To: valve design
Subject: kick-off, air-piloted 5/2 valve

Builders of packaging and assembly machines need a small valve to drive double-acting air cylinders where they have compressed air but want no wiring. An air signal switches it. Without the signal it must go back by itself, even if the supply has been dumped first. We plan 100,000 a year, at a factory cost of no more than 8 euros.

**Connections, fixed by customers' pipework and brackets (threads to ISO 228)**
- Underside: G 1/4 supply in the middle, G 1/8 exhausts 36 mm apart, one each side of it.
- Top: two G 1/4 working ports, 21 mm apart along the valve.
- One end: G 1/8 pilot port.
- Fittings have 6.5 mm studs to ISO 16030.
- Wall mounting: two M4 screws across the valve, 20 mm apart, 7 mm above the underside.
- Manifold mounting: two upright M3 screws, at opposite corners of a 38 x 17 mm rectangle.

**Targets**
- Space: 90 mm long, 25 mm wide, 40 mm high.
- Mass: 185 g at most, since some valves ride on moving arms.
- Supply: 2 to 7 bar. The pilot signal comes from the same supply.
- Proof pressure: 10 bar.
- Flow: at least 14 mm² effective area on every open path.
- Supply air must not blow through to exhaust while the valve switches.
- Air: filtered to 40 micrometres, with no oil mist.
- Surroundings: -10 to 60 °C, indoors, with some dust.
- Life: 10 million cycles, typically one a second, without adjustment.

Processes and suppliers are open. Please show which choices serve the cost target, and say plainly where the margins are thin.

# The design

**1. What the brief means in forces**

At rest, supply feeds working port A and B exhausts; with the signal on, they swap. The hard cases are the lowest pressure, where the pilot has least force, and a dumped supply, where only a spring can bring the valve home. I size for 8 bar and 12 bar proof, to leave room above the brief's 7 and 10. At its 2 bar, the room is in the force to spare.

**2. One spool with soft seals**

- Poppets seal well, but four switched paths need four seats and a linkage to time them.
- A lapped metal spool needs a gap of a few micrometres. Air filtered only to 40 micrometres can jam it, and matched pairs cost too much.
- A spool carrying rubber seals needs one honed 10 mm bore and tolerates dirt better. I choose this.

The bore has five ring chambers, in the order R, A, P, B, S, with four short seats between them. Four flat-section seals shut the seats. All spool seals work in one bore diameter, so pressures between the end seals give no net thrust.

**3. No blow-through, yet enough flow**

Each seat has a flare and a 10° ramp on the side where its seal enters. At mid-stroke all four seals just touch their ramps, so the open seats shut as the shut ones open.

Stroke is 4 mm. At its end, the gap between a seat's edge and the spool land is 1.03 mm, which gives π x 10.16 x 1.03 = 33 mm². The working-port window, 4 x 11 mm with round ends, has 41 mm², and the exhaust opening about 35 mm². In series these make 21 mm², or about 15 mm² effective with an assumed factor of 0.75. A 3 mm stroke would cut the gap to about 21 mm² and the result to about 12, below target.

**4. A separate piston to switch it**

Pilot air straight on the spool's end would give 78.5 mm² x 0.2 MPa = 16 N at 2 bar. Spring and greased seals together can take 32.5 N, so the valve would stick. A 19 mm piston has 284 mm² and gives 56.7 N at the same pressure. It only bears on the spool, so the two bores need no exact alignment.

The piston stops on the housing floor at rest and on the body's boss when shifted.

**5. Spring home, with help from supply air**

The spring has 0.85 mm wire, is 6.4 mm outside and has a rate of about 2.23 N/mm. From 25.7 mm free to 18.5 mm fitted it gives 16 N; at 14.5 mm, 25 N. The seals should drag about 5 N, and 10 N on the ramps, both estimates still to be tested.

- Out at 2 bar, at the end of the ramps: 56.7 - 22.5 spring - 15.7 return air - 10 drag = about 8.5 N to spare.
- Home with the supply dumped, at the end of the ramps: 18.5 spring - 10 drag = about 8.5 N to spare.

A spring sunk deep in the spool could be only 5.4 mm outside, as the end-seal groove leaves just 0.78 mm round its pocket. In 0.65 mm wire it would have about 1 N to spare on the way home, too little if the grease dries. So the spring bears on the spool's end, in a pocket 2.5 mm deep, and an 11 mm tower on the cover holds the rest of it. A still stronger one would take its force from the pilot.

With the supply on, supply air also acts behind the spool. To replace its 15.7 N at 2 bar, the same wire would run at about 1,140 MPa instead of 698. Thicker wire needs a longer spring, and the valve is already 88.5 mm long.

**6. Getting that air past the working ports**

A drilling rises from chamber P, turns to the front behind a pressed ball, and runs lengthwise to the cover. With both working ports on the centreline, it would break into A's thread. I stagger them 1.5 mm each way, which leaves 1.4 mm of metal. Centred ports with the same walls would need a body 3 mm wider, using up the whole 25 mm.

**7. Body: aluminium, cut from an extrusion**

The body is 50 x 22 x 35 mm, in aluminium 6061-T6. Its metal is about 25 cm³: 68 g in aluminium, about 167 g in zinc. A zinc body would take the valve past 185 g. A die-cast aluminium body would save cutting, but pores could open into the thin walls between passages. One extruded section needs no casting die, and its four long sides need no cutting to size.

- The G 1/4 ports have 7.2 mm of full thread for the 6.5 mm studs.
- A 3.5 mm boss at each end carries the bore into the cap. It keeps the outer guide rings in plain bore over the whole stroke.
- Exhaust chambers are milled out to 15.4 mm, straight into their ports. Flats keep 0.8 mm to a working port's floor and 0.9 mm to a manifold hole.

**8. Caps: zinc castings that do several jobs**

At this volume, die casting forms screw recesses, dowels, coring and spring seat in one shot. The cover needs no cutting afterwards. The housing is bored and tapped, because its seal needs a true cylinder and its fitting a clean thread.

Two M2.5 screws hold each cap, with 4 mm engaged. At 12 bar the cover sees 326 mm² x 1.2 MPa = about 390 N, or 58 MPa average in each screw before tightening load. Two dowels on the housing take the pilot fitting's torque. One on the cover lets it fit only one way round.

**9. What moves, and what keeps it off the bore**

The spool is turned in aluminium 6061-T6 and hard anodised. Split acetal rings, 9.9 mm outside, touch the bore before its 9.7 mm end lands can. The acetal piston has an open step for its lip seal, so its mould needs no slides.

**10. How each piece is made**

- Body: saw, bore, mill, drill, tap, deburr, hone, paint; bore and threads stay free of paint.
- Spool: turn from bar, tumble, hard anodise; grooves at least 1.1 mm wide for the blade.
- End cover: die-cast zinc, tumble, paint with the gasket recess masked.
- Pilot housing: die-cast zinc with 0.3 mm stock in the cylinder, bore, tap, paint with cylinder and thread masked.
- Piston and wear rings: injection-moulded acetal.
- Cover gasket: moulded NBR, parted at mid height to keep flash off the sealing faces.
- Return spring: coiled stainless steel 304 wire, closed ends.

Bought: four flat spool seals 10 x 6 x 1; two O-rings 7.1 x 1.6; one U-cup 19 x 15 x 2.2; one 2.5 mm stainless ball; two M2.5 x 8 and two M2.5 x 22 pan screws; four spring washers.

**11. Order of assembly**

1. Wash the body and press in the ball.
2. Fit seals and wear rings to the spool, grease it, and push it in from the cover end, solid end first.
3. Fit the U-cup to the piston, lips toward the crown, and slide the piston into the housing, crown first.
4. Set the housing on its dowels and fasten it with the long screws and washers.
5. Stand the valve on its pilot end. Put the spring in the spool, and the gasket in the cover with a smear of grease to hold it.
6. Press the cover home and fasten it with the short screws and washers.
7. Cycle at low and high pressure, check for leaks, and check the return with the supply off.

**12. Check against the brief**

| Target | Verdict |
|---|---|
| Ports and mounting | Met with M3 pan heads to ISO 7045, 2.4 mm high; the M3 seats are 2.5 mm deep, so socket heads 3 mm high stand 0.5 mm proud and foul working-port fittings more than 16.5 mm across |
| 90 x 25 x 40 mm | Met: 88.5 x 22 x 35 mm, cap-screw heads inside |
| 185 g | Met: 168 g |
| Switching at 2 to 7 bar | To be tested; about 8.5 N to spare at 2 bar |
| Return with supply dumped | To be tested; about 8.5 N to spare with greased seals, and dry ones may drag up to 18.5 N |
| 10 bar proof | To be tested; sized for 12 bar |
| 14 mm² effective | To be tested; estimate about 15 |
| No blow-through | To be tested; seals meet their ramps together at mid-stroke |
| 40 micrometre air, no oil | To be tested; seals greased for life |
| -10 to 60 °C, dust | To be tested; NBR seals, moving parts enclosed but for the 3 x 0.4 mm vent behind the piston and the exhaust ports, which need silencers to keep dust out |
| 10 million cycles | To be tested |
| 8 euros | Not costed; served by soft seals, extruded body, cast caps and moulded small parts |

One danger must be ruled out before release. Dry seals that drag more than 18.5 N could still hold the spool once the supply is dumped, and returning air could then drive the cylinder the wrong way, onto a hand. Tests must show that the spring brings the spool home with the seals dry and still lets a 2 bar pilot switch the valve.

Trade-offs I accept:
- The spring works between 449 and 698 MPa, with an estimated safety of only 1.2 for millions of strokes.
- A separate pilot supply must not be too weak. At 7 bar supply the pilot needs about (55 + 22.5 + 10) N / 284 mm² = 3.1 bar.
- The 0.8 and 0.9 mm walls need close control of drilling depth and position.
- The upper cap-screw threads open into the manifold holes, so they cannot be made longer.

design.py (build123d, millimetres) builds the pieces and their assembly, and ends with product, the parts list, where each made piece names the folder of its shop programs. Its other words: bodies: what moves as one, the first standing still; joins: how the copies of a body hold; joints: a tree, each at 0 in the pose drawn; holds_by: the pair that keeps a setting, or hand, or load; flexible: thin and springy; stops: copies that meet at the end of a range; followers: pushed along until they touch; springs: their two ends; order: each copy with the way it comes from, and how far; show: about six seconds of the product at work; yearly: how many are made in a year; spec: the ratings, loads, sizes and flows of such a product.

FILE: design.py
"""Air-piloted 5/2 spool valve, monostable, G1/4. The bore runs along x, with the pilot at +x."""

from math import acos, copysign, degrees, radians, tan

from build123d import *


# Section that body and caps share
WIDTH, HEIGHT, CORNER_R = 22, 35, 1
AXIS_Z = HEIGHT / 2

# Ports to ISO 228: major diameter, pitch, core drill, tapped depth
# Two G1/4 threads of 12.5 and the bore don't fit in the height: the ports take pneumatic studs to ISO 16030, 6.5 long
G14 = (13.16, 1.337, 11.8, 9.2)  # G1/4, 7.2 of full thread
G18 = (9.73, 0.907, 8.8, 9.8)  # G1/8
PORT_DEPTH = 11.2
PORT_CHAMFER, WORK_X, WORK_Y = 0.2, 10.5, 1.5
EXHAUST_X = 18

# Body
BODY_L = 50
END_X = BODY_L / 2
BORE, BOSS_D, BOSS_L, BOSS_EDGE = 10, 13, 3.5, 0.3  # a boss at each end carries the bore on into the cap
MOUTH_X = END_X + BOSS_L
STROKE, INNER_SEAL, OUTER_SEAL = 4, 3.3, 14.4  # at mid-stroke all four switching seals just touch their ramps
# Lead-ins as (distance from the edge, radius): a flare and a 10 degree ramp where a seal works, 30 degrees where it only passes in assembly
FLARE, RAMP, LEAD = 0.3, 0.9, 0.5
RAMP_R = BORE / 2 + RAMP * tan(radians(10))
SWITCH_LEAD = ((0, RAMP_R + FLARE), (FLARE, RAMP_R), (FLARE + RAMP, BORE / 2))
PLAIN_LEAD = ((0, BORE / 2 + LEAD * tan(radians(30))), (LEAD, BORE / 2))
CHAMBER_D, RELIEF_D = 14, 2 * (RAMP_R + FLARE)
INLET_TO, WORK_FROM, WORK_TO, EXHAUST_FROM, EXHAUST_TO = INNER_SEAL - FLARE, 7, 11, OUTER_SEAL + FLARE, 19
# Each ring chamber as turned: its diameter, then the place and lead-in of each edge
CHAMBERS = {
    "R": (RELIEF_D, -EXHAUST_TO, PLAIN_LEAD, -EXHAUST_FROM, SWITCH_LEAD),
    "A": (CHAMBER_D, -WORK_TO, PLAIN_LEAD, -WORK_FROM, PLAIN_LEAD),
    "P": (CHAMBER_D, -INLET_TO, SWITCH_LEAD, INLET_TO, SWITCH_LEAD),
    "B": (CHAMBER_D, WORK_FROM, PLAIN_LEAD, WORK_TO, PLAIN_LEAD),
    "S": (RELIEF_D, EXHAUST_FROM, SWITCH_LEAD, EXHAUST_TO, PLAIN_LEAD),
}
# R and S are milled wider, into their ports, with flats that keep clear of the work port and the manifold screw
EXHAUST_R, EXHAUST_TOP, EXHAUST_SIDE, EXHAUST_CORNER = 7.7, 5.5, 6, 5
# Each port: face height, thread, place
PORTS = {
    "A": (HEIGHT, G14, (-WORK_X, WORK_Y)),
    "B": (HEIGHT, G14, (WORK_X, -WORK_Y)),
    "P": (0, G14, (0, 0)),
    "R": (0, G18, (-EXHAUST_X, 0)),
    "S": (0, G18, (EXHAUST_X, 0)),
}
WINDOW_W, WINDOW_L, WINDOW_DEPTH, WINDOW_X = WORK_TO - WORK_FROM, 11, 14, (WORK_FROM + WORK_TO) / 2
WINDOWS = ((-WINDOW_X, WORK_Y, HEIGHT), (WINDOW_X, -WORK_Y, HEIGHT), (0, 0, 0))
SIDE_HOLE, SIDE_X, SIDE_Z = 4.3, 10, 7  # for M4 wall screws
MOUNT_HOLE, MOUNT_X, MOUNT_Y, NOTCH_W = 3.2, 19, 8.5, 6  # for M3 manifold screws
NOTCH_DEPTH = 2.5
MOUNTS = ((MOUNT_X, -MOUNT_Y), (-MOUNT_X, MOUNT_Y))
BALL_D, BALL_SEAT, BALL_MOUTH, BALL_SUNK, AIR_Z = 2.5, 2.45, 3.1, 0.1, 30.5
BALL_SEAT_L, CROSS_D = 2, 2  # the step between them stops the ball
RISER_D, RISER_TOP = 3, 32  # return air, up from chamber P
PASSAGE_D, PASSAGE_Y, PASSAGE_L = 2.1, -7.5, 24.5  # return air, along to the cover

# M2.5 cap screws and cast dowels; their places are about the bore, as seen on either cap from outside
SCREW_D, SCREW_PITCH, SCREW_CORE, SCREW_CLEAR, SCREW_Y = 2.5, 0.45, 2.05, 2.9, 7.5
SCREW_Z = 13.3
SCREWS = ((-SCREW_Y, SCREW_Z), (SCREW_Y, -SCREW_Z))
TAP_DEPTH, TAP_DRILLED = 5.4, 6.2
SHORT_SCREW, LONG_SCREW = 8, 22  # 4 engaged; the upper tips stop 0.4 short of the manifold holes
HEAD_D, HEAD_H, HEAD_SLOT = 5, 2.1, 0.7
WASHER_BORE, WASHER_D, WASHER_T, WASHER_GAP = 2.6, 5.1, 0.6, 0.3
DOWEL_D, DOWEL_L, DOWEL_HOLE, DOWEL_DRILLED, DOWEL_Y, DOWEL_Z = 2.85, 2, 3, 2.5, 8, 14.5
HOUSING_DOWELS = ((DOWEL_Y, DOWEL_Z), (-DOWEL_Y, -DOWEL_Z))  # they take the torque of the pilot fitting
COVER_DOWELS = HOUSING_DOWELS[1:]  # only one, so that the cover goes on one way round

# Die castings
SHALLOW_DRAFT, CORE_DRAFT, DEEP_DRAFT, FLANGE_EDGE_R = 3, 2, 1.5, 0.6
WALL, ROOT_R, CORING_R, SCREW_BOSS_R, POST_R, STOCK = 1.5, 0.4, 1.3, 3, 2, 0.3

# End cover; a screw recess is given by its two walls and the radius between them
COVER_L, COVER_FLANGE, COVER_RECESS, COVER_EDGE_R, COVER_DRAFT = 6.5, 3.4, (2.5, 9.7, 4), 0.7, 1.2
ROOM_D, ROOM_DEPTH, PIN_D, PIN_H = 14.5, 4.3, 3.8, 3.5  # room for the boss and the spool's travel, spring pin
TOWER_L = 11  # stands out from the cover, round the spring
SPRING_SEAT_D, SPRING_SEAT_DEPTH = 7.9, COVER_L + TOWER_L - WALL  # sunk through the room's floor into the tower, round the pin
SEAT_R, SEAT_EAR_R, SEAT_DEPTH = 9, 2.5, 1.4  # gasket recess round bore and air passage
GASKET_W, GASKET_H, GASKET_PLAY = 1.3, 1.8, 0.1

# Seals
SEAL_ROOT, SEAL_D, SEAL_W, SEAL_RIM, SEAL_WAIST, SEAL_WAIST_D = 6, 10.3, 1, 0.85, 0.45, 8.5  # flat-section switching seal
END_SEAL_BORE, CORD = 7.1, 1.6  # O-rings of 60 Shore A
LIP_ROOT, LIP_W, LIP_T, LIP_SPREAD, LIP_HEEL = 15, 2.2, 0.4, 0.25, 0.8  # U-cup on the piston

# Spool, about the middle of its seals; +z points to the piston
SPRING_END, PISTON_END = -END_X - STROKE / 2, MOUTH_X + STROKE / 2
END_SEAL, WEAR_Z = 22.7, 25.1  # both stay in the plain bore over the whole stroke
WEAR_BORE, WEAR_D, WEAR_W, WEAR_GAP = 8.2, 9.9, 1.5, 1
SEALS, END_SEALS, WEAR_RINGS = (-OUTER_SEAL, -INNER_SEAL, INNER_SEAL, OUTER_SEAL), (-END_SEAL, END_SEAL), (-WEAR_Z, WEAR_Z)
# Each kind of groove: places, root diameter, width
GROOVES = {"switching seal": (SEALS, SEAL_ROOT, 1.1), "end seal": (END_SEALS, 7.15, 1.9), "wear ring": (WEAR_RINGS, WEAR_BORE, 1.6)}
LAND_D, LAND_W, END_LAND_D, END_LAND = 9.4, 2, 9.7, 21
# Each land: from, to, diameter; between them lie the necks
LANDS = ((SPRING_END, -END_LAND, END_LAND_D), *[(z - LAND_W / 2, z + LAND_W / 2, LAND_D) for z in SEALS], (END_LAND, PISTON_END, END_LAND_D))
FLOW_NECK_D, NECK_D, FLANK = 5, 7.4, tan(radians(30))
NECKS = tuple(zip(LANDS, LANDS[1:], (NECK_D, FLOW_NECK_D, NECK_D, FLOW_NECK_D, NECK_D)))
POCKET_D, POCKET_DEPTH, SPOOL_CHAMFER, GROOVE_BREAK = 6.6, 2.5, 0.4, 0.1
CENTRE_D = 2.8  # centre hole that clears the piston's gate mark
SPRING_D, SPRING_WIRE, SPRING_COILS, SPRING_FREE = 6.4, 0.85, 12, 25.7  # 16 N at rest, 25 N shifted
SPRING_L = SPRING_SEAT_DEPTH + POCKET_DEPTH

# Piston
PISTON_D, PISTON_L, PISTON_FLANGE, PISTON_EDGE = 18.8, 4.5, 2.1, 0.2
CUP_D, CUP_DEPTH, CUP_R, HUB_D, CROWN_SLOT_W, CROWN_SLOT_DEPTH = 10.5, 2.3, 0.8, 4, 2, 0.4

# Pilot housing
HOUSING_L, HOUSING_FLANGE, HOUSING_RECESS, HOUSING_EDGE_R, HOUSING_DRAFT = 21, 17.4, (3.6, 10.3, 3.5), 0.3, 0.7
VENT_W, VENT_DEPTH = 3, 0.4
CYLINDER_D, CYLINDER_L = 19, BOSS_L + STROKE + PISTON_L
PORT_BOSS_D, MOAT_D, MOAT_DEPTH = 13, 16.6, 6.5  # ring cored round the port
CYLINDER_LEAD = 1  # 20 degree lead-in
CYLINDER_RISE = CYLINDER_LEAD * tan(radians(20))

PILOT_END = Plane((END_X, 0, AXIS_Z), x_dir=(0, 1, 0), z_dir=(1, 0, 0))
COVER_END = Plane((-END_X, 0, AXIS_Z), x_dir=(0, -1, 0), z_dir=(-1, 0, 0))
FRONT = Plane.XZ.offset(WIDTH / 2)
ON_BASE = (Align.CENTER, Align.CENTER, Align.MIN)


def port(thread):
    """Cuts a G port to ISO 228 at the current location."""
    major, _, core, depth = thread
    CounterSinkHole(major / 2, major / 2 + PORT_CHAMFER, depth, 90)
    Hole(core / 2, PORT_DEPTH)


def drill(d, depth):
    """A drilled hole with its 118 degree point, from z = 0 downward."""
    with BuildPart() as hole:
        with BuildSketch(Plane.XZ):
            Polygon((0, 0), (0, -depth - d / 2 / tan(radians(59))), (d / 2, -depth), (d / 2, 0), align=None)
        revolve(axis=Axis.Z)
    return hole.part


def exhaust_outline():
    """Chamber R or S, as seen from the nearer end."""
    with BuildSketch() as chamber:
        Circle(EXHAUST_R)
        with Locations((-EXHAUST_SIDE, EXHAUST_TOP)):
            RectangleRounded(WIDTH, WIDTH, EXHAUST_CORNER, align=(Align.MIN, Align.MAX), mode=Mode.INTERSECT)
        fillet([chamber.vertices().sort_by(Axis.Y)[0], chamber.vertices().group_by(Axis.Y)[-1].sort_by(Axis.X)[-1]], EXHAUST_CORNER)
    return chamber.sketch


def make_body():
    tap_hole, dowel_hole, passage = drill(SCREW_CORE, TAP_DRILLED), drill(DOWEL_HOLE, DOWEL_DRILLED), drill(PASSAGE_D, PASSAGE_L)
    riser, cross_hole, ball_seat = drill(RISER_D, RISER_TOP), drill(CROSS_D, WIDTH / 2), drill(BALL_SEAT, BALL_SEAT_L)
    exhaust = exhaust_outline()
    with BuildPart() as body:
        with BuildSketch(COVER_END):
            RectangleRounded(WIDTH, HEIGHT, CORNER_R)
        extrude(amount=-BODY_L)
        with Locations(COVER_END, PILOT_END):
            Cylinder(BOSS_D / 2, BOSS_L, align=ON_BASE)
        ends = body.edges().group_by(Axis.X)
        chamfer(ends[0] + ends[-1], BOSS_EDGE)

        # Spool bore with five ring chambers
        wall = [(run - MOUTH_X, r) for run, r in PLAIN_LEAD]
        for d, left, left_lead, right, right_lead in CHAMBERS.values():
            wall += [*[(left - run, r) for run, r in left_lead[::-1]], (left, d / 2), (right, d / 2), *[(right + run, r) for run, r in right_lead]]
        wall += [(MOUTH_X - run, r) for run, r in PLAIN_LEAD[::-1]]
        with BuildSketch(Plane.XY.offset(AXIS_Z)):
            Polygon((-MOUTH_X, 0), *dict.fromkeys(wall), (MOUTH_X, 0), align=None)
        revolve(axis=Axis((0, 0, AXIS_Z), (1, 0, 0)), mode=Mode.SUBTRACT)
        for end in (COVER_END, PILOT_END):
            with BuildSketch(end.offset(EXHAUST_FROM - END_X)):
                add(exhaust)
            extrude(amount=EXHAUST_TO - EXHAUST_FROM, dir=end.z_dir, mode=Mode.SUBTRACT)

        # G1/4 and G1/8 ports; the G1/4 ones have a window to their chamber
        for z, thread, place in PORTS.values():
            with Locations(Plane((*place, z), z_dir=(0, 0, z - AXIS_Z))):
                port(thread)
        for x, y, z in WINDOWS:
            with BuildSketch(Plane((x, y, z), x_dir=(0, 1, 0), z_dir=(0, 0, z - AXIS_Z))):
                SlotOverall(WINDOW_L, WINDOW_W)
            extrude(amount=-WINDOW_DEPTH, mode=Mode.SUBTRACT)

        # Mounting holes; the upright ones have counterbores that open to the side
        with Locations(FRONT), Locations((-SIDE_X, SIDE_Z), (SIDE_X, SIDE_Z)):
            Hole(SIDE_HOLE / 2)
        with Locations(Plane.XY.offset(HEIGHT)), Locations(*MOUNTS):
            Hole(MOUNT_HOLE / 2)
        with BuildSketch(Plane.XY.offset(HEIGHT)):
            for x, y in MOUNTS:
                SlotCenterPoint((x, copysign(WIDTH / 2, y)), (x, y), NOTCH_W)
        extrude(amount=-NOTCH_DEPTH, mode=Mode.SUBTRACT)

        # Return air: riser, cross hole behind the ball, passage to the cover
        add(riser, rotation=(180, 0, 0), mode=Mode.SUBTRACT)
        with Locations(FRONT), Locations((0, AIR_Z)):
            add([cross_hole, ball_seat], mode=Mode.SUBTRACT)
            CounterSinkHole(BALL_SEAT / 2, BALL_MOUTH / 2, BALL_SEAT_L, 90)
        with Locations(COVER_END), Locations((-PASSAGE_Y, AIR_Z - AXIS_Z)):
            add(passage, mode=Mode.SUBTRACT)

        # Screw and dowel holes for the caps; beyond the screws' tips the upper threads open into the manifold holes
        for end, dowels in ((COVER_END, COVER_DOWELS), (PILOT_END, HOUSING_DOWELS)):
            with Locations(end), Locations(*SCREWS):
                Hole(SCREW_D / 2, TAP_DEPTH)
                add(tap_hole, mode=Mode.SUBTRACT)
            with Locations(end), Locations(*dowels):
                add(dowel_hole, mode=Mode.SUBTRACT)
    return body.part


def cap_outside(length, flange, recess, edge_r, taper, dowels):
    """The drafted block of a cap, joint face on z = 0, with two corner recesses for the screws, and its dowels."""
    across, up, recess_r = recess
    with BuildPart() as cap:
        with BuildSketch():
            RectangleRounded(WIDTH, HEIGHT, CORNER_R)
        extrude(amount=length, taper=taper)
        fillet(cap.edges().group_by(Axis.Z)[-1], edge_r)
        with BuildSketch(Plane.XY.offset(flange)):
            with PolarLocations(0, 2), Locations((-across, up)):
                RectangleRounded(WIDTH, WIDTH, recess_r, align=(Align.MAX, Align.MIN))
        extrude(amount=length, taper=-SHALLOW_DRAFT, mode=Mode.SUBTRACT)
        floors = cap.edges().filter_by(Plane.XY).filter_by_position(Axis.Z, flange - 0.1, flange + 0.1)
        fillet(floors.filter_by(lambda e: abs(e.center().X) > WIDTH / 2 - CORNER_R or abs(e.center().Y) > AXIS_Z - CORNER_R), FLANGE_EDGE_R)
        with BuildSketch():
            with Locations(*dowels):
                Circle(DOWEL_D / 2)
        extrude(amount=-DOWEL_L, taper=CORE_DRAFT)
    return cap.part


def cover_outside():
    block = cap_outside(COVER_L, COVER_FLANGE, COVER_RECESS, COVER_EDGE_R, COVER_DRAFT, COVER_DOWELS)
    with BuildPart() as cover:
        add(block)
        # Tower for the return spring
        with BuildSketch(Plane.XY.offset(COVER_L)):
            Circle(SPRING_SEAT_D / 2 + WALL)
        extrude(amount=TOWER_L, taper=DEEP_DRAFT)
        fillet(cover.edges().group_by(Axis.Z)[-1], COVER_EDGE_R)
    return cover.part


def gasket_outline(inset):
    """The pear shape round the bore and the return-air passage."""
    ear = Vector(-PASSAGE_Y, AIR_Z - AXIS_Z)
    big, small, spread = SEAT_R - inset, SEAT_EAR_R - inset, degrees(acos((SEAT_R - SEAT_EAR_R) / ear.length))
    way, left, right = (ear.normalized().rotate(Axis.Z, angle) for angle in (0, spread, -spread))
    with BuildSketch() as pear:
        with BuildLine():
            ThreePointArc(left * big, way * -big, right * big)
            Line(right * big, ear + right * small)
            ThreePointArc(ear + right * small, ear + way * small, ear + left * small)
            Line(ear + left * small, left * big)
        make_face()
    return pear.sketch


def make_end_cover():
    outside, seat = cover_outside(), gasket_outline(0)
    with BuildPart() as cover:
        add(outside)
        # Gasket recess, which also leads the return air behind the spool
        extrude(seat, SEAT_DEPTH, dir=(0, 0, 1), taper=SHALLOW_DRAFT, mode=Mode.SUBTRACT)
        # Room for the boss and the spool's travel
        with BuildSketch():
            Circle(ROOM_D / 2)
        extrude(amount=ROOM_DEPTH, taper=SHALLOW_DRAFT, mode=Mode.SUBTRACT)
        # Coring below the gasket
        with BuildSketch():
            with Locations((POST_R - DOWEL_Y, -HEIGHT / 2 + WALL)):
                RectangleRounded(DOWEL_Y - POST_R + COVER_RECESS[0] - WALL, AXIS_Z - SEAT_R - 2 * WALL, CORING_R, align=Align.MIN)
        extrude(amount=ROOM_DEPTH, taper=SHALLOW_DRAFT, mode=Mode.SUBTRACT)
        fillet(cover.edges().filter_by(Plane.XY).filter_by_position(Axis.Z, ROOM_DEPTH - 0.1, ROOM_DEPTH + 0.1), ROOT_R)
        # The spring's seat, and the pin that centres it
        with BuildSketch(Plane.XY.offset(ROOM_DEPTH)):
            Circle(SPRING_SEAT_D / 2)
        extrude(amount=SPRING_SEAT_DEPTH - ROOM_DEPTH, taper=DEEP_DRAFT, mode=Mode.SUBTRACT)
        with BuildSketch(Plane.XY.offset(SPRING_SEAT_DEPTH)):
            Circle(PIN_D / 2)
        extrude(amount=-PIN_H, taper=SHALLOW_DRAFT)
        fillet(cover.edges().filter_by(Plane.XY).filter_by_position(Axis.Z, SPRING_SEAT_DEPTH - 0.1, SPRING_SEAT_DEPTH + 0.1), ROOT_R)
        with BuildSketch(Plane.XY.offset(COVER_FLANGE)):
            with Locations(*SCREWS):
                Circle(SCREW_CLEAR / 2)
        extrude(amount=-COVER_FLANGE, taper=-SHALLOW_DRAFT, mode=Mode.SUBTRACT)
    return cover.part


def make_cover_gasket():
    outer, inner = gasket_outline(GASKET_PLAY), gasket_outline(GASKET_PLAY + GASKET_W)
    with BuildPart() as gasket:
        extrude(outer - inner, GASKET_H, dir=(0, 0, 1))
        fillet(gasket.edges().filter_by(Plane.XY), GASKET_W / 3)
    return gasket.part


def housing_outside():
    outside = cap_outside(HOUSING_L, HOUSING_FLANGE, HOUSING_RECESS, HOUSING_EDGE_R, HOUSING_DRAFT, HOUSING_DOWELS)
    with BuildPart() as housing:
        add(outside)
        # Cored lead for the pilot port
        with BuildSketch(Plane.XY.offset(HOUSING_L)):
            Circle(G18[2] / 2 - STOCK)
        extrude(amount=CYLINDER_L - STOCK - HOUSING_L, taper=CORE_DRAFT, mode=Mode.SUBTRACT)
    return housing.part


def housing_coring():
    """The pocket that lightens the housing above the cylinder, and turned round, below it."""
    with BuildPart() as pocket:
        with BuildSketch() as outline:
            with Locations((SCREW_BOSS_R - SCREW_Y, 0)):
                Rectangle(SCREW_Y - SCREW_BOSS_R + WIDTH / 2 - WALL, HEIGHT / 2 - WALL, align=Align.MIN)
            Circle(CYLINDER_D / 2 + WALL, mode=Mode.SUBTRACT)
            with Locations((DOWEL_Y - POST_R, DOWEL_Z - POST_R)):
                RectangleRounded(WIDTH, WIDTH, POST_R, align=Align.MIN, mode=Mode.SUBTRACT)
            fillet(outline.vertices().filter_by(lambda v: (Vector(v) - (DOWEL_Y, DOWEL_Z)).length > POST_R + 0.1), CORING_R)
        extrude(amount=HOUSING_FLANGE - WALL)
        draft(pocket.faces().filter_by(Plane.XY, reverse=True), Plane.XY, DEEP_DRAFT)
        fillet(pocket.edges().group_by(Axis.Z)[-1], ROOT_R)
    return pocket.part


def housing_casting():
    outside, coring = housing_outside(), housing_coring()
    with BuildPart() as housing:
        add(outside)
        # Cored cylinder, ring round the port, pockets and screw holes
        with BuildSketch():
            Circle(CYLINDER_D / 2 - STOCK)
        extrude(amount=CYLINDER_L - STOCK, taper=CORE_DRAFT, mode=Mode.SUBTRACT)
        fillet(housing.edges(Select.LAST).sort_by(Axis.Z)[-1], ROOT_R)
        with BuildSketch(Plane.XZ) as moat:
            with Locations(((PORT_BOSS_D + MOAT_D) / 4, CYLINDER_L - STOCK)):
                Trapezoid((MOAT_D - PORT_BOSS_D) / 2, MOAT_DEPTH, 90 - CORE_DRAFT, align=(Align.CENTER, Align.MIN))
            fillet(moat.vertices().group_by(Axis.Y)[-1], ROOT_R)
        revolve(axis=Axis.Z, mode=Mode.SUBTRACT)
        with PolarLocations(0, 2):
            add(coring, mode=Mode.SUBTRACT)
        with BuildSketch(Plane.XY.offset(HOUSING_FLANGE)):
            with Locations(*SCREWS):
                Circle(SCREW_CLEAR / 2)
        extrude(amount=-HOUSING_FLANGE, taper=-DEEP_DRAFT, mode=Mode.SUBTRACT)
        # Vent for the room behind the piston
        with Locations((-WIDTH / 4, 0)):
            Box(WIDTH / 2, VENT_W, VENT_DEPTH, align=ON_BASE, mode=Mode.SUBTRACT)
    return housing.part


def make_pilot_housing():
    casting = housing_casting()
    with BuildPart() as housing:
        add(casting)
        # Bored cylinder; its floor is the piston's stop at rest
        r = CYLINDER_D / 2
        with BuildSketch(Plane.XZ):
            Polygon((0, 0), (r + CYLINDER_RISE, 0), (r, CYLINDER_LEAD), (r, CYLINDER_L), (0, CYLINDER_L), align=None)
        revolve(axis=Axis.Z, mode=Mode.SUBTRACT)
        # G1/8 pilot port, tapped through
        with Locations((0, 0, HOUSING_L)):
            port(G18)
    return housing.part


def neck_corners(land_a, land_b, d):
    """Radius and z of a neck's four corners, from one land to the next."""
    (_, a, da), (b, _, db) = land_a, land_b
    return [(da / 2, a), (d / 2, a + (da - d) / 2 * FLANK), (d / 2, b - (db - d) / 2 * FLANK), (db / 2, b)]


def land_d(z):
    return next(d for start, end, d in LANDS if start < z < end)


def make_spool():
    with BuildPart() as spool:
        with BuildSketch(Plane.XZ):
            necks = [corner for neck in NECKS for corner in neck_corners(*neck)]
            Polygon((0, SPRING_END), (END_LAND_D / 2, SPRING_END), *necks, (END_LAND_D / 2, PISTON_END), (0, PISTON_END), align=None)
        revolve(axis=Axis.Z)
        ends = spool.edges().sort_by(Axis.Z)
        chamfer([ends[0], ends[-1]], SPOOL_CHAMFER)
        with Locations(Plane((0, 0, SPRING_END), z_dir=(0, 0, -1))):
            CounterSinkHole(POCKET_D / 2, POCKET_D / 2 + SPOOL_CHAMFER, POCKET_DEPTH, 60)
        with Locations((0, 0, PISTON_END)):
            Cone(0, CENTRE_D / 2, CENTRE_D / 2 / tan(radians(30)), align=(Align.CENTER, Align.CENTER, Align.MAX), mode=Mode.SUBTRACT)
        with BuildSketch(Plane.XZ):
            for places, root, width in GROOVES.values():
                with Locations(*[(root / 2, z) for z in places]):
                    Rectangle(BORE, width, align=(Align.MIN, Align.CENTER))
        revolve(axis=Axis.Z, mode=Mode.SUBTRACT)
        chamfer(spool.edges(Select.LAST).filter_by(GeomType.CIRCLE).filter_by(lambda e: e.radius > WEAR_BORE / 2 + 0.1), GROOVE_BREAK)
    return spool.part


def make_switching_seal():
    """A deep, thick root keeps it in its groove; the waist lets the rim give with little force."""
    root, rim, notch = SEAL_ROOT / 2, SEAL_D / 2, (SEAL_W - SEAL_WAIST) / 2
    with BuildPart() as seal:
        with BuildSketch(Plane.XZ) as section:
            Polygon((root, SEAL_W / 2), (root, -SEAL_W / 2), (rim, -SEAL_RIM / 2), (rim, SEAL_RIM / 2), align=None)
            fillet(section.vertices().group_by(Axis.X)[-1], 0.45 * SEAL_RIM)
            with Locations((SEAL_WAIST_D / 2, SEAL_W / 2), (SEAL_WAIST_D / 2, -SEAL_W / 2)):
                Circle(notch, mode=Mode.SUBTRACT)
        revolve(axis=Axis.Z)
    return seal.part


def make_piston_seal():
    """The heel lies on z = 0; the lips open toward the pilot port."""
    inner, outer = LIP_ROOT / 2, CYLINDER_D / 2
    with BuildPart() as seal:
        with BuildSketch(Plane.XZ):
            Polygon((inner, 0), (PISTON_D / 2, 0), (PISTON_D / 2, LIP_HEEL), (outer + LIP_SPREAD, LIP_W), (outer + LIP_SPREAD - LIP_T, LIP_W),
                    (PISTON_D / 2 - 1.5 * LIP_T, LIP_HEEL), (inner + 1.5 * LIP_T, LIP_HEEL),
                    (inner - LIP_SPREAD + LIP_T, LIP_W), (inner - LIP_SPREAD, LIP_W), align=None)
        revolve(axis=Axis.Z)
    return seal.part


def split_ring(bore, d, width, gap):
    with BuildPart() as ring:
        with BuildSketch():
            Circle(d / 2)
            Circle(bore / 2, mode=Mode.SUBTRACT)
            Rectangle(d, gap, align=(Align.MIN, Align.CENTER), mode=Mode.SUBTRACT)
        extrude(amount=width)
    return ring.part


def make_wear_ring():
    return split_ring(WEAR_BORE, WEAR_D, WEAR_W, WEAR_GAP)


def make_spring_washer():
    return split_ring(WASHER_BORE, WASHER_D, WASHER_T, WASHER_GAP)


def make_piston():
    """The flat face on z = 0 bears on the spool; the seal sits on an open step, and air and spring both keep the flange against it."""
    with BuildPart() as piston:
        Cylinder(PISTON_D / 2, PISTON_FLANGE, align=ON_BASE)
        Cylinder(LIP_ROOT / 2, PISTON_L, align=ON_BASE)
        chamfer(piston.edges().sort_by(Axis.Z)[-1], PISTON_EDGE)
        # The crown is cored round a hub that is flush with its rim
        with BuildSketch(Plane.XZ) as coring:
            with Locations(((CUP_D + HUB_D) / 4, PISTON_L)):
                Trapezoid((CUP_D - HUB_D) / 2, CUP_DEPTH, 90 - SHALLOW_DRAFT, rotation=180, align=(Align.CENTER, Align.MIN))
            fillet(coring.vertices().group_by(Axis.Y)[0], CUP_R)
        revolve(axis=Axis.Z, mode=Mode.SUBTRACT)
        # Two slots let pilot air over the rim while it rests on the cylinder's floor
        with Locations((0, 0, PISTON_L)), PolarLocations(LIP_ROOT / 2, 2):
            Box(LIP_ROOT / 2, CROWN_SLOT_W, 2 * CROWN_SLOT_DEPTH, mode=Mode.SUBTRACT)
    return piston.part


def make_return_spring():
    with BuildPart() as spring:
        with BuildSketch():
            Circle(SPRING_D / 2)
            Circle(SPRING_D / 2 - SPRING_WIRE, mode=Mode.SUBTRACT)
        extrude(amount=SPRING_L)
    return spring.part


def make_end_seal():
    with BuildPart() as ring:
        Torus((END_SEAL_BORE + CORD) / 2, CORD / 2)
    return ring.part


def make_screw(length):
    """ISO 7045 pan head screw with a cross recess and a slot."""
    with BuildPart() as screw:
        Cylinder(HEAD_D / 2, HEAD_H, align=ON_BASE)
        fillet(screw.edges().sort_by(Axis.Z)[-1], HEAD_H / 2)
        with BuildSketch():
            Circle(SCREW_D / 2)
        extrude(amount=-length)
        chamfer(screw.edges().sort_by(Axis.Z)[0], 0.3)
        for plane in (Plane.XZ, Plane.YZ):
            with BuildSketch(plane):
                Polygon((-1.4, HEAD_H), (-0.4, 0.6), (0.4, 0.6), (1.4, HEAD_H), align=None)
            extrude(amount=0.3, both=True, mode=Mode.SUBTRACT)
        with Locations((0, 0, HEAD_H)):
            Box(HEAD_D, HEAD_SLOT, 2 * HEAD_SLOT, mode=Mode.SUBTRACT)
    return screw.part


def make_ball():
    with BuildPart() as ball:
        Sphere(BALL_D / 2)
    return ball.part


if __name__ == "__main__":
    pilot, cover = Location(PILOT_END), Location(COVER_END)
    spool = pilot * Pos(Z=STROKE / 2 - END_X)
    piston = spool * Pos(Z=PISTON_END)
    seats = [end * Pos(*place, flange) for end, flange in ((cover, COVER_FLANGE), (pilot, HOUSING_FLANGE)) for place in SCREWS]
    seal, end_seal, wear_ring, washer = make_switching_seal(), make_end_seal(), make_wear_ring(), make_spring_washer()
    short_screw, long_screw = make_screw(SHORT_SCREW), make_screw(LONG_SCREW)
    assembly = Compound(children=[
        make_body(),  # Body-1
        Pos(0, (BALL_D - WIDTH) / 2 + BALL_SUNK, AIR_Z) * make_ball(),  # Ball plug-1
        spool * make_spool(),  # Spool-1
        *[spool * Pos(Z=z) * seal for z in SEALS],  # Spool seal
        *[spool * Pos(Z=z) * end_seal for z in END_SEALS],  # End seal
        *[spool * Pos(Z=z - WEAR_W / 2) * wear_ring for z in WEAR_RINGS],  # Wear ring
        piston * make_piston(),  # Piston-1
        piston * Pos(Z=PISTON_FLANGE) * make_piston_seal(),  # Piston seal-1
        pilot * make_pilot_housing(),  # Pilot housing-1
        cover * Pos(Z=-POCKET_DEPTH) * make_return_spring(),  # Return spring-1
        cover * Pos(Z=SEAT_DEPTH - GASKET_H) * make_cover_gasket(),  # Cover gasket-1
        cover * make_end_cover(),  # End cover-1
        *[seat * washer for seat in seats],  # Spring washer
        *[seat * Pos(Z=WASHER_T) * short_screw for seat in seats[:2]],  # Cover screw
        *[seat * Pos(Z=WASHER_T) * long_screw for seat in seats[2:]],  # Housing screw
    ])

SPOOL_SEALS = [f"Spool seal-{n + 1}" for n in range(len(SEALS))]
MOUTH = {name: [*place, abs(z - 2)] for name, (z, _, place) in PORTS.items()}
AT_REST, SHIFTED = {"pilot": 0}, {"pilot": STROKE}
TO_PILOT, TO_COVER = [1, 0, 0], [-1, 0, 0]

product = {
    "name": "Air-piloted 5/2 spool valve, monostable, G1/4",
    "yearly": 100000,
    "pieces": {
        "Body": {"folder": "body", "material": "aluminium 6061-T6", "finish": "#deded9 paint", "inside": "aluminium"},
        "Spool": {"folder": "spool", "material": "aluminium 6061-T6", "finish": "grey anodised aluminium"},
        "End cover": {"folder": "end_cover", "material": "zinc", "finish": "#2b2428 paint"},
        "Pilot housing": {"folder": "pilot_housing", "material": "zinc", "finish": "#2b2428 paint"},
        "Piston": {"folder": "piston", "material": "acetal (POM)", "finish": "white plastic"},
        "Wear ring": {"folder": "wear_ring", "material": "acetal (POM)", "finish": "white plastic", "flexible": True},
        "Cover gasket": {"folder": "cover_gasket", "material": "rubber NBR", "finish": "black rubber"},
        "Return spring": {"folder": "return_spring", "material": "stainless steel 304", "finish": "stainless steel"},
        # The seals are greased. This one is drawn as fitted, stretched 12% at its bore; a seat takes 0.15 off its rim
        "Spool seal": {"bought": f"flat-section valve spool seal {BORE} x {SEAL_ROOT} x {SEAL_W}, NBR 75 Shore A", "material": "rubber NBR", "finish": "black rubber", "grams": 0.05},
        # Drawn round and unstretched; the bore squeezes it 11%
        "End seal": {"bought": f"ORING {END_SEAL_BORE}x{CORD}", "material": "rubber NBR", "finish": "black rubber"},
        "Piston seal": {"bought": f"U-cup pneumatic piston seal {CYLINDER_D} x {LIP_ROOT} x {LIP_W}, NBR 70 Shore A", "material": "rubber NBR", "finish": "black rubber", "grams": 0.2},
        "Ball plug": {"bought": f"BALL {BALL_D}", "material": "stainless steel 420", "finish": "stainless steel"},
        "Cover screw": {"bought": f"ISO7045 M{SCREW_D}x{SHORT_SCREW}", "finish": "zinc steel"},
        "Housing screw": {"bought": f"ISO7045 M{SCREW_D}x{LONG_SCREW}", "finish": "zinc steel"},
        "Spring washer": {"bought": "split spring washer M2.5, DIN 127 B", "material": "spring steel", "finish": "zinc steel", "grams": 0.06},
    },
    "bodies": {"frame": ["Body-1"], "piston": ["Piston-1", "Piston seal-1"], "spool": ["Spool-1", *SPOOL_SEALS, "End seal-1", "End seal-2", "Wear ring-1", "Wear ring-2"]},
    "joins": [["Ball plug-1", "Body-1", "press"], ["Piston seal-1", "Piston-1", "press"]],
    "joints": [
        # Pilot air drives out; the spring drives back, helped by supply air
        # Piston and spool are also free to turn about the bore
        {"name": "pilot", "type": "slide", "on": "frame", "moves": "piston", "at": [MOUTH_X + STROKE, 0, AXIS_Z], "axis": TO_COVER, "range": [0, STROKE], "holds_by": "load"},
        {"name": "spool", "type": "slide", "on": "frame", "moves": "spool", "at": [0, 0, AXIS_Z], "axis": TO_COVER, "range": [0, STROKE]},
    ],
    "followers": [{"joint": "spool", "between": ["Spool-1", "Piston-1"], "toward": -1}],
    # The spool stops with the piston; after a fast stroke it may run on 0.3 to the cover's floor
    "stops": [
        {"joint": "pilot", "at": 0, "between": ["Piston-1", "Pilot housing-1"]},
        {"joint": "pilot", "at": STROKE, "between": ["Piston-1", "Body-1"]},
    ],
    "springs": [{"copy": "Return spring-1", "from": ["frame", [-END_X - SPRING_SEAT_DEPTH, 0, AXIS_Z]], "to": ["spool", [POCKET_DEPTH - END_X, 0, AXIS_Z]]}],
    "order": [
        {"put": ["Body-1"]},
        {"put": ["Ball plug-1"], "from": [0, -1, 0], "travel": 5},
        {"group": "spool", "steps": [
            {"put": ["Spool-1"]},
            *[{"put": [seal], "from": TO_COVER, "travel": BODY_L} for seal in [*reversed(SPOOL_SEALS), "End seal-1"]],
            {"put": ["Wear ring-1"], "from": TO_COVER, "travel": 10},
            {"put": ["End seal-2"], "from": TO_PILOT, "travel": 10},
            {"put": ["Wear ring-2"], "from": TO_PILOT, "travel": 10},
        ]},
        {"put": ["@spool"], "from": TO_COVER, "travel": 65},
        {"group": "piston", "steps": [{"put": ["Piston-1"]}, {"put": ["Piston seal-1"], "from": TO_PILOT, "travel": 10}]},
        {"group": "pilot", "steps": [{"put": ["Pilot housing-1"]}, {"put": ["@piston"], "from": TO_COVER, "travel": 15}]},
        {"put": ["@pilot"], "from": TO_PILOT, "travel": 15},
        {"put": ["Spring washer-3", "Spring washer-4"], "from": TO_PILOT, "travel": 10},
        {"put": ["Housing screw-1", "Housing screw-2"], "from": TO_PILOT, "travel": 30},
        {"put": ["Return spring-1"], "from": TO_COVER, "travel": 20},
        {"group": "cover", "steps": [{"put": ["End cover-1"]}, {"put": ["Cover gasket-1"], "from": TO_PILOT, "travel": 5}]},
        {"put": ["@cover"], "from": TO_COVER, "travel": 20},
        {"put": ["Spring washer-1", "Spring washer-2"], "from": TO_COVER, "travel": 10},
        {"put": ["Cover screw-1", "Cover screw-2"], "from": TO_COVER, "travel": 15},
    ],
    "show": [{"move": position, "seconds": 1.5} for position in (SHIFTED, AT_REST) * 2],
    "spec": {
        "size": [TOWER_L + COVER_L + BODY_L + HOUSING_L, WIDTH, HEIGHT],
        "grams": 168,
        "mates": [
            *[["Body-1", "G1/4 port" if thread == G14 else "G1/8 port", [*place, z], [0, 0, 1 if z else -1]] for z, thread, place in PORTS.values()],
            ["Pilot housing-1", "G1/8 port", [END_X + HOUSING_L, 0, AXIS_Z], TO_PILOT],
        ],
        # At 2 bar the piston gives 56 N; besides the spring, it meets 16 N of return air and 5 N of seal drag, 10 N on the ramps
        "work": [{"drive": "pilot", "by": "fluid", "out": "spool", "travel": STROKE, "newtons": 26, "rated": 56}],
        "loads": [{"in": name, "bar": 12} for name in ("Body-1", "End cover-1", "Pilot housing-1")],
        "flows": [
            {"of": "air", "bar": 8, "in": MOUTH[a], "out": MOUTH[b], "open": opened, "shut": shut, "bore": 4.5}
            for a, b, opened, shut in (("P", "A", AT_REST, SHIFTED), ("B", "S", AT_REST, SHIFTED), ("P", "B", SHIFTED, AT_REST), ("A", "R", SHIFTED, AT_REST))
        ],
    },
}
